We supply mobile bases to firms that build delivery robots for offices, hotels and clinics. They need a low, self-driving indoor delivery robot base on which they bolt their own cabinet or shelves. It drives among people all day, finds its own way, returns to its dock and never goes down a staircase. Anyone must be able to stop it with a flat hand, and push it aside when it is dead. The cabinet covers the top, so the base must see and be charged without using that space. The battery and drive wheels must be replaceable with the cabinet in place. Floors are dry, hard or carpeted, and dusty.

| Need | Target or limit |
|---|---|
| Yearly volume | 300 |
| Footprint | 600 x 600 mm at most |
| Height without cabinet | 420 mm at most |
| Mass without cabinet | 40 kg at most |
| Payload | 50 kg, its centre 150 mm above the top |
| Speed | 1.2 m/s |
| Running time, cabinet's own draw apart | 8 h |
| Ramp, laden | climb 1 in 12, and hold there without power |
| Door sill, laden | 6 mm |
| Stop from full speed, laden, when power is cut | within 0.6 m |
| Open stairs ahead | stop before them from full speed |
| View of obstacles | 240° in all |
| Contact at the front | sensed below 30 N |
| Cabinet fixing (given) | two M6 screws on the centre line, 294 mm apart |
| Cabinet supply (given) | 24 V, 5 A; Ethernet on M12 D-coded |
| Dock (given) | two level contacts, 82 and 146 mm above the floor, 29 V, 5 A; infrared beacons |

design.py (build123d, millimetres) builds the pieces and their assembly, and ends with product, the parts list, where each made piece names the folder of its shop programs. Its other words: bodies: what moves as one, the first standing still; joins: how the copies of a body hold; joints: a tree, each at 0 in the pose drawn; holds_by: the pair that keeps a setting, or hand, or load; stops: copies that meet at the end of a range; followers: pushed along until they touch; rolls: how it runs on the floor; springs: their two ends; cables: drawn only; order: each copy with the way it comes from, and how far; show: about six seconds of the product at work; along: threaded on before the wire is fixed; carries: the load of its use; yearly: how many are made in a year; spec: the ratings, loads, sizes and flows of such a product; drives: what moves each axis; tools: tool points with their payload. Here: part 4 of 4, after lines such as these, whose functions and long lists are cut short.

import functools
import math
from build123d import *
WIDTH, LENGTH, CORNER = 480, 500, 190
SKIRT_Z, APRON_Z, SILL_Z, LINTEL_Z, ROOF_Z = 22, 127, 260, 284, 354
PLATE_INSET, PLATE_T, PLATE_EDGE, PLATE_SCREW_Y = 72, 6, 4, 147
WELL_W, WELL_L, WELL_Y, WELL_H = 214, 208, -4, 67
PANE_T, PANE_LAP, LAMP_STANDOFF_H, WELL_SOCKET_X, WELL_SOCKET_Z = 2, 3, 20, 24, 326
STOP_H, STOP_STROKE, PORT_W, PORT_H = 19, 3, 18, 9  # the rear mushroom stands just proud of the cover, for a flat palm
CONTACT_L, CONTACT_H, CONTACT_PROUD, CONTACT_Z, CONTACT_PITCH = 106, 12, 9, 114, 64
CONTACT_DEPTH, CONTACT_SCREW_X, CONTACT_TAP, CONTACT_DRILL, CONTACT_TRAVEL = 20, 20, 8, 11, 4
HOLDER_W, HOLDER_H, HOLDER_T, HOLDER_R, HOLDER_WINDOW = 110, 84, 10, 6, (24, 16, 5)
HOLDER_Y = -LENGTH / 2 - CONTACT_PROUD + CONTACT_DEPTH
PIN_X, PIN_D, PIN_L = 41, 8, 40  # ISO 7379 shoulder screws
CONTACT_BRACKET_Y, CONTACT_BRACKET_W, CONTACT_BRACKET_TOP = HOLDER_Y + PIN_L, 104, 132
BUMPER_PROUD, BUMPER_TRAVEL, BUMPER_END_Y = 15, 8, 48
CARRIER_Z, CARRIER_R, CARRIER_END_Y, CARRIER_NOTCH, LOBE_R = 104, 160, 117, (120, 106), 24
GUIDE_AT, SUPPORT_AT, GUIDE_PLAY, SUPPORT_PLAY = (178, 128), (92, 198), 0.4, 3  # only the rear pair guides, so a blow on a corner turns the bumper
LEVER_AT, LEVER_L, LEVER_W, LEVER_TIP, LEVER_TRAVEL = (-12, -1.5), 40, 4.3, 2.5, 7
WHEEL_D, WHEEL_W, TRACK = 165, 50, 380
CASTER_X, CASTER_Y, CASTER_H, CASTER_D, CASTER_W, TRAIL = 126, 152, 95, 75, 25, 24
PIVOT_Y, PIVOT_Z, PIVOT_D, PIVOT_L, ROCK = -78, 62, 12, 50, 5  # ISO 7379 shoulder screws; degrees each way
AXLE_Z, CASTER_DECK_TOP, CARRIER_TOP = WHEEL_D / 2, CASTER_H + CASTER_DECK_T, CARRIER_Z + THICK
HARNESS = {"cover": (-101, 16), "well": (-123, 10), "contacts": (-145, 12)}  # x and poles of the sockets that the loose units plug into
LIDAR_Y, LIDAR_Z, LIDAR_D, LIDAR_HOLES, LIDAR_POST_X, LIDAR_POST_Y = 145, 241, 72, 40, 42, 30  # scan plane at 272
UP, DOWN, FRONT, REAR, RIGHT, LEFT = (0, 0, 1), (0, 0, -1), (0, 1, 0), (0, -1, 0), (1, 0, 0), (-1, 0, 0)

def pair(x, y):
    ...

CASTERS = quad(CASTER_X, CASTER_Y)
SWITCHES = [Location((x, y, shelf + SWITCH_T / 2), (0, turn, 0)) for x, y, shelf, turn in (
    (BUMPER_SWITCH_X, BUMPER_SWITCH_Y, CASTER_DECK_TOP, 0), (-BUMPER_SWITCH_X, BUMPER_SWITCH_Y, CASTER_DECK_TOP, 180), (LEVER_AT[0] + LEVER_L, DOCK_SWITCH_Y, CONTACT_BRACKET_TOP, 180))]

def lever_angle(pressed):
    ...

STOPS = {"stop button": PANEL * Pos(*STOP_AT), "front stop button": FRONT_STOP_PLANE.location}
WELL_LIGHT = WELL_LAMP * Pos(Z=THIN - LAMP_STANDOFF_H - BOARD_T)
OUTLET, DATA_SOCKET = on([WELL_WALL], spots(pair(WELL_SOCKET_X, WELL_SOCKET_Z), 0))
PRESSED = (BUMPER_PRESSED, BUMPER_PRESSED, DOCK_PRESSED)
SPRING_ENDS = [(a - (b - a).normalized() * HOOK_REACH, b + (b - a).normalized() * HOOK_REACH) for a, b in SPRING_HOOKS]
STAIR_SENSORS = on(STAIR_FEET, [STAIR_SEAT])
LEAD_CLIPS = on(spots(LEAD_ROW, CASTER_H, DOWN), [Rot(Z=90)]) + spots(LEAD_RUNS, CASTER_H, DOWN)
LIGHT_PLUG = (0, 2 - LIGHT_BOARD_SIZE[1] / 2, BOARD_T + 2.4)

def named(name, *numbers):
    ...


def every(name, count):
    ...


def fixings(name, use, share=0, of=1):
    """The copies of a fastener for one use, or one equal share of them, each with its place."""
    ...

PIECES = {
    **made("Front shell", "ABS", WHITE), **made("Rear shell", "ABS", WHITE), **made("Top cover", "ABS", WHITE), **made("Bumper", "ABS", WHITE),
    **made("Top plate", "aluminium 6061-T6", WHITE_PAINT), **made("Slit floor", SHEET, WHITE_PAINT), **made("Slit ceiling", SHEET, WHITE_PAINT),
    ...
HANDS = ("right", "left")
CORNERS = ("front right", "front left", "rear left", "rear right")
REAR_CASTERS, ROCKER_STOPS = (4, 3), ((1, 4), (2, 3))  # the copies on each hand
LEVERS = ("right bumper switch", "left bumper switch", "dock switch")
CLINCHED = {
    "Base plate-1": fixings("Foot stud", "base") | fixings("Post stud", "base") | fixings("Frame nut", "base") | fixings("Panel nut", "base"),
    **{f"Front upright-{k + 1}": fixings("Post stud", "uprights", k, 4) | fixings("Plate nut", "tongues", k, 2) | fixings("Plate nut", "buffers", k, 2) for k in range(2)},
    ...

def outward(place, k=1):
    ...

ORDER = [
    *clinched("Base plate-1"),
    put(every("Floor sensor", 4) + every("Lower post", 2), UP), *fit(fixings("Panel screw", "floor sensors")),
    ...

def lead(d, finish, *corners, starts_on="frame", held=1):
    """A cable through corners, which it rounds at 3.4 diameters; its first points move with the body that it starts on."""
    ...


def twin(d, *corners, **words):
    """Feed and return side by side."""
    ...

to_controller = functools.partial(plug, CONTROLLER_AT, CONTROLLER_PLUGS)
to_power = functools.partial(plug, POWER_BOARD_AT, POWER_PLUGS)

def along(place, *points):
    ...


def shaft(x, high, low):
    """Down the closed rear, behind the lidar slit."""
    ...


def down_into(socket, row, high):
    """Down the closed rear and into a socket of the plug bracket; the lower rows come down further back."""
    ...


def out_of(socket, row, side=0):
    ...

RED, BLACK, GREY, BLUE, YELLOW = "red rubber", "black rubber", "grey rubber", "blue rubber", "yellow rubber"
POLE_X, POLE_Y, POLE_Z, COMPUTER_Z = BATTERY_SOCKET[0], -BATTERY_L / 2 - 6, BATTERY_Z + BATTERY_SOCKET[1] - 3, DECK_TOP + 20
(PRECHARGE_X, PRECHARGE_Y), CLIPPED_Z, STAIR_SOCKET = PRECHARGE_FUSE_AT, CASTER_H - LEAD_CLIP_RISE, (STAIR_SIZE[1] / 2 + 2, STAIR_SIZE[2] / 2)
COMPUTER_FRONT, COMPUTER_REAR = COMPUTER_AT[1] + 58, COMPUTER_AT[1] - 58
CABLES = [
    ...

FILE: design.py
    # From the well to its socket, and on to the boards
    lead(3.5, RED, *along(OUTLET, (0, 0, -16), (0, 0, -44)), (-100, -160, WELL_SOCKET_Z), *down_into("well", 2, WELL_SOCKET_Z)),
    *twin(1.5, *along(WELL_LIGHT, LIGHT_PLUG, (0, -36, LIGHT_PLUG[2])), *((WELL_W / 2 + 3.5, y, 300) for y in (-40, -160)), (-105, -160, 300), *down_into("well", 0, 300)),
    lead(3, BLUE, *along(DATA_SOCKET, (0, 0, -16)), *shaft(WELL_SOCKET_X, WELL_SOCKET_Z, COMPUTER_Z), (WELL_SOCKET_X, COMPUTER_REAR, COMPUTER_Z)),
    lead(3, GREY, *along(STAIR_SENSORS[0], (7, *STAIR_SOCKET), (7, STAIR_SOCKET[0] + 14, STAIR_SOCKET[1])), *along(STAIR_SENSORS[1], (-7, STAIR_SOCKET[0] + 14, STAIR_SOCKET[1]), (-7, *STAIR_SOCKET))),
    lead(3, GREY, *along(STAIR_SENSORS[1], (7, *STAIR_SOCKET), (7, STAIR_SOCKET[0] + 14, STAIR_SOCKET[1])), *((-WELL_W / 2 - 4, y, 312) for y in (140, -160)), *down_into("well", 3.5, 312)),
    lead(3, GREY, *out_of("well", 3.5), (-90, -100, 254), (-70, -50, 254), (40, -20, 254), *to_controller("stair", 254)),
    lead(3.5, RED, *out_of("well", 2), (-145, -96, 240), *to_power("payload", 240)),
    *twin(1.5, *out_of("well", 0), (-94, -96, 250), (-84, -58, 250), *to_controller("well light", 250)),
]

product = {
    "name": "Indoor delivery robot base",
    "yearly": 300,
    "pieces": PIECES,
    "bodies": {
        "frame": [],
        **{f"{hand} rocker": [*(f"{name}-{k + 1}" for name in ("Rocker", "Axle cap", "Hub motor stator")), *named("Pivot bush", k + 1, k + 3), *fixings("Clamp screw", "axles", k, 2),
                              f"Caster stem-{REAR_CASTERS[k]}", f"Caster nut-{REAR_CASTERS[k]}"] for k, hand in enumerate(HANDS)},
        **{f"{hand} wheel": named("Hub motor rotor", k + 1) + named("Hub motor tyre", k + 1) for k, hand in enumerate(HANDS)},
        **{f"{corner} fork": named("Caster fork", k + 1) for k, corner in enumerate(CORNERS)},
        **{f"{corner} caster": named("Caster wheel", k + 1) for k, corner in enumerate(CORNERS)},
        "bumper": ["Bumper-1", "Bumper carrier-1", *every("Bumper block", 4), *CLINCHED["Bumper carrier-1"], *fixings("Block screw", "bumper"),
                   *fixings("Carrier spacer", "carrier"), *fixings("Stud nut", "carrier")],
        "contacts": ["Contact holder-1", "Docking board-1", *every("Charge bar", 2), *every("Contact bush", 2), *fixings("Block screw", "bars"), *fixings("Sensor screw", "docking board")],
        **{name: named("Switch lever", k + 1) for k, name in enumerate(LEVERS)},
        "lidar head": ["Lidar head-1"],
        **{name: [f"Stop button cap-{k + 1}"] for k, name in enumerate(STOPS)},
    },
    "joins": [
        *([nut, sheet, "press"] for sheet, nuts in CLINCHED.items() for nut in nuts),
        *([bush, f"Rocker-{k + 1}", "press"] for k in range(2) for bush in named("Pivot bush", k + 1, k + 3)),
        *([bush, "Contact holder-1", "press"] for bush in every("Contact bush", 2)),
        *([f"Sonar sleeve-{n}", other, "press"] for n in range(1, 4) for other in ("Front shell-1", f"Front sonar-{n}")),
        *([grommet, "Middle deck-1", "snap"] for grommet in every("Deck grommet", 4)), *([f"{name.title()} socket-1", "Plug bracket-1", "snap"] for name in HARNESS),
        *([clip, "Caster deck-1", "snap"] for clip in every("Lead clip", len(LEAD_CLIPS))),
        *([seal, "Well-1", "glue"] for seal in (*every("Corner seal", 4), "Well pane-1")),
        *([clip, "Front shell-1" if k < 2 else "Rear shell-1", "glue"] for k, clip in enumerate(every("Shell clip", 4))),
        *([clip, holder, "glue"] for clip, holder in zip(every("Cable clip", 11), every("Front upright", 2) + every("Rear upright", 2) + 7 * ["Top cover-1"])),
        *([block, "Bumper-1", "glue"] for block in every("Bumper block", 4)),
        *([lens, "Rear shell-1", "glue"] for lens in every("Docking lens", 2)),
        *([insert, "Top cover-1", "glue"] for insert in (*every("Light bar", 2), *every("Antenna", 2), "Gauge bezel-1", "Control panel-1")),
        ["Service port-1", "Control panel-1", "snap"], ["Battery pad-1", "Battery tray-1", "glue"], ["Battery pad-2", "Battery strap-1", "glue"],
    ],
    "joints": [
        # The floor sets each rocker: its wheel can stand 10 higher or lower than the casters' plane
        *({"name": f"{hand} rocker", "type": "hinge", "on": "frame", "moves": f"{hand} rocker", "at": [k * CASTER_X, PIVOT_Y, PIVOT_Z], "axis": RIGHT, "range": [-ROCK, ROCK], "holds_by": "load"}
          for k, hand in zip((1, -1), HANDS)),
        *({"name": f"{hand} wheel", "type": "hinge", "on": f"{hand} rocker", "moves": f"{hand} wheel", "at": [k * TRACK / 2, 0, AXLE_Z], "axis": LEFT} for k, hand in zip((1, -1), HANDS)),
        *({"name": f"{corner} swivel", "type": "hinge", "on": "frame" if y > 0 else f"{HANDS[x < 0]} rocker", "moves": f"{corner} fork", "at": [x, y, CASTER_H - 12], "axis": UP}
          for corner, (x, y) in zip(CORNERS, CASTERS)),
        *({"name": f"{corner} roll", "type": "hinge", "on": f"{corner} fork", "moves": f"{corner} caster", "at": [x, y - TRAIL, CASTER_D / 2], "axis": LEFT} for corner, (x, y) in zip(CORNERS, CASTERS)),
        {"name": "bumper", "type": "slide", "on": "frame", "moves": "bumper", "at": [0, GUIDE_AT[1], CARRIER_Z], "axis": REAR, "range": [0, BUMPER_TRAVEL]},
        {"name": "contacts", "type": "slide", "on": "frame", "moves": "contacts", "at": [0, HOLDER_Y, CONTACT_Z], "axis": FRONT, "range": [0, CONTACT_TRAVEL]},
        *({"name": name, "type": "hinge", "on": "frame", "moves": name, "at": along(place, LEVER_AT)[0], "axis": outward(place),
           "range": [round(lever_angle(pressed) - lever_angle(end), 2) for end in (0, LEVER_TRAVEL)]} for name, place, pressed in zip(LEVERS, SWITCHES, PRESSED)),
        {"name": "lidar scan", "type": "hinge", "on": "frame", "moves": "lidar head", "at": [0, LIDAR_Y, LIDAR_Z + 23], "axis": UP},
        *({"name": name, "type": "slide", "on": "frame", "moves": name, "at": along(place, (0, 0, 0))[0], "axis": outward(place, -1), "range": [0, STOP_STROKE],
           "holds_by": [f"Stop button cap-{k + 1}", f"Stop button body-{k + 1}"]} for k, (name, place) in enumerate(STOPS.items())),
    ],
    "stops": [
        *({"joint": f"{hand} rocker", "at": at, "between": [f"Rocker-{k + 1}", f"Rubber buffer-{n}"]} for k, hand in enumerate(HANDS) for at, n in zip((ROCK, -ROCK), ROCKER_STOPS[k])),
        {"joint": "bumper", "at": 0, "between": ["Bumper carrier-1", "Guide post-1"]},
        {"joint": "bumper", "at": BUMPER_TRAVEL, "between": ["Bumper carrier-1", "Rubber buffer-5"]},
        {"joint": "contacts", "at": 0, "between": ["Contact bush-1", "Shoulder screw-1"]},
        {"joint": "contacts", "at": CONTACT_TRAVEL, "between": ["Contact bush-1", "Contact bracket-1"]},
        *({"joint": name, "at": STOP_STROKE, "between": [f"Stop button cap-{k + 1}", f"Stop button body-{k + 1}"]} for k, name in enumerate(STOPS)),
    ],
    "followers": [{"joint": name, "between": [f"Switch lever-{k + 1}", "Bumper carrier-1" if k < 2 else "Contact holder-1"], "toward": -1} for k, name in enumerate(LEVERS)],
    "springs": [
        *({"copy": f"Bumper spring-{k + 1}", "from": ["frame", list(a)], "to": ["bumper", list(b)]} for k, (a, b) in enumerate(SPRING_ENDS)),
        *({"copy": f"Contact spring-{k + 1}", "from": ["frame", [x, CONTACT_BRACKET_Y, z]], "to": ["contacts", [x, HOLDER_Y + HOLDER_T, z]]} for k, (x, z) in enumerate(pair(PIN_X, CONTACT_Z))),
    ],
    "drives": [
        *({"joint": f"{hand} wheel", "by": [f"Hub motor stator-{k + 1}", f"Hub motor rotor-{k + 1}"], "rated": 8, "peak": 15, "speed": 1200, "brake": True} for k, hand in enumerate(HANDS)),
        {"joint": "lidar scan", "by": ["Lidar base-1", "Lidar head-1"], "rated": 0.003, "peak": 0.01, "speed": 3600, "brake": False},
    ],
    "rolls": {"along": FRONT, "wheels": [*([f"{hand} wheel", f"Hub motor tyre-{k + 1}"] for k, hand in enumerate(HANDS)), *([f"{corner} roll", f"Caster wheel-{k + 1}"] for k, corner in enumerate(CORNERS))]},
    "tools": [{"on": "Top plate-1", "at": [0, 0, ROOF_Z + PLATE_T], "payload_kg": 50}],
    "carries": [{"on": ["Top plate-1"], "newtons": 490}],
    "cables": CABLES,
    "order": ORDER,
    "show": [
        {"light": True, "seconds": 0.4},
        {"move": {"roll": 600, "lidar scan": 1440}, "seconds": 2},
        {"move": {"bumper": BUMPER_TRAVEL, "lidar scan": 1800}, "seconds": 0.4},
        {"move": {"bumper": 0, "lidar scan": 2160}, "seconds": 0.5},
        {"move": {**{f"{corner} swivel": 180 for corner in CORNERS}, "lidar scan": 2520}, "seconds": 0.6},
        {"move": {"roll": 0, "lidar scan": 3960}, "seconds": 2},
        {"move": {"contacts": CONTACT_TRAVEL, "lidar scan": 4320}, "seconds": 0.4},
    ],
    "spec": {"size": [WIDTH + 2 * BUMPER_PROUD, LENGTH + BUMPER_PROUD + BUMPER_TRAVEL + CONTACT_PROUD, ROOF_Z + PLATE_T + 6], "grams": 35000, "volts": 24, "watts": 59, "run_hours": 8},
}
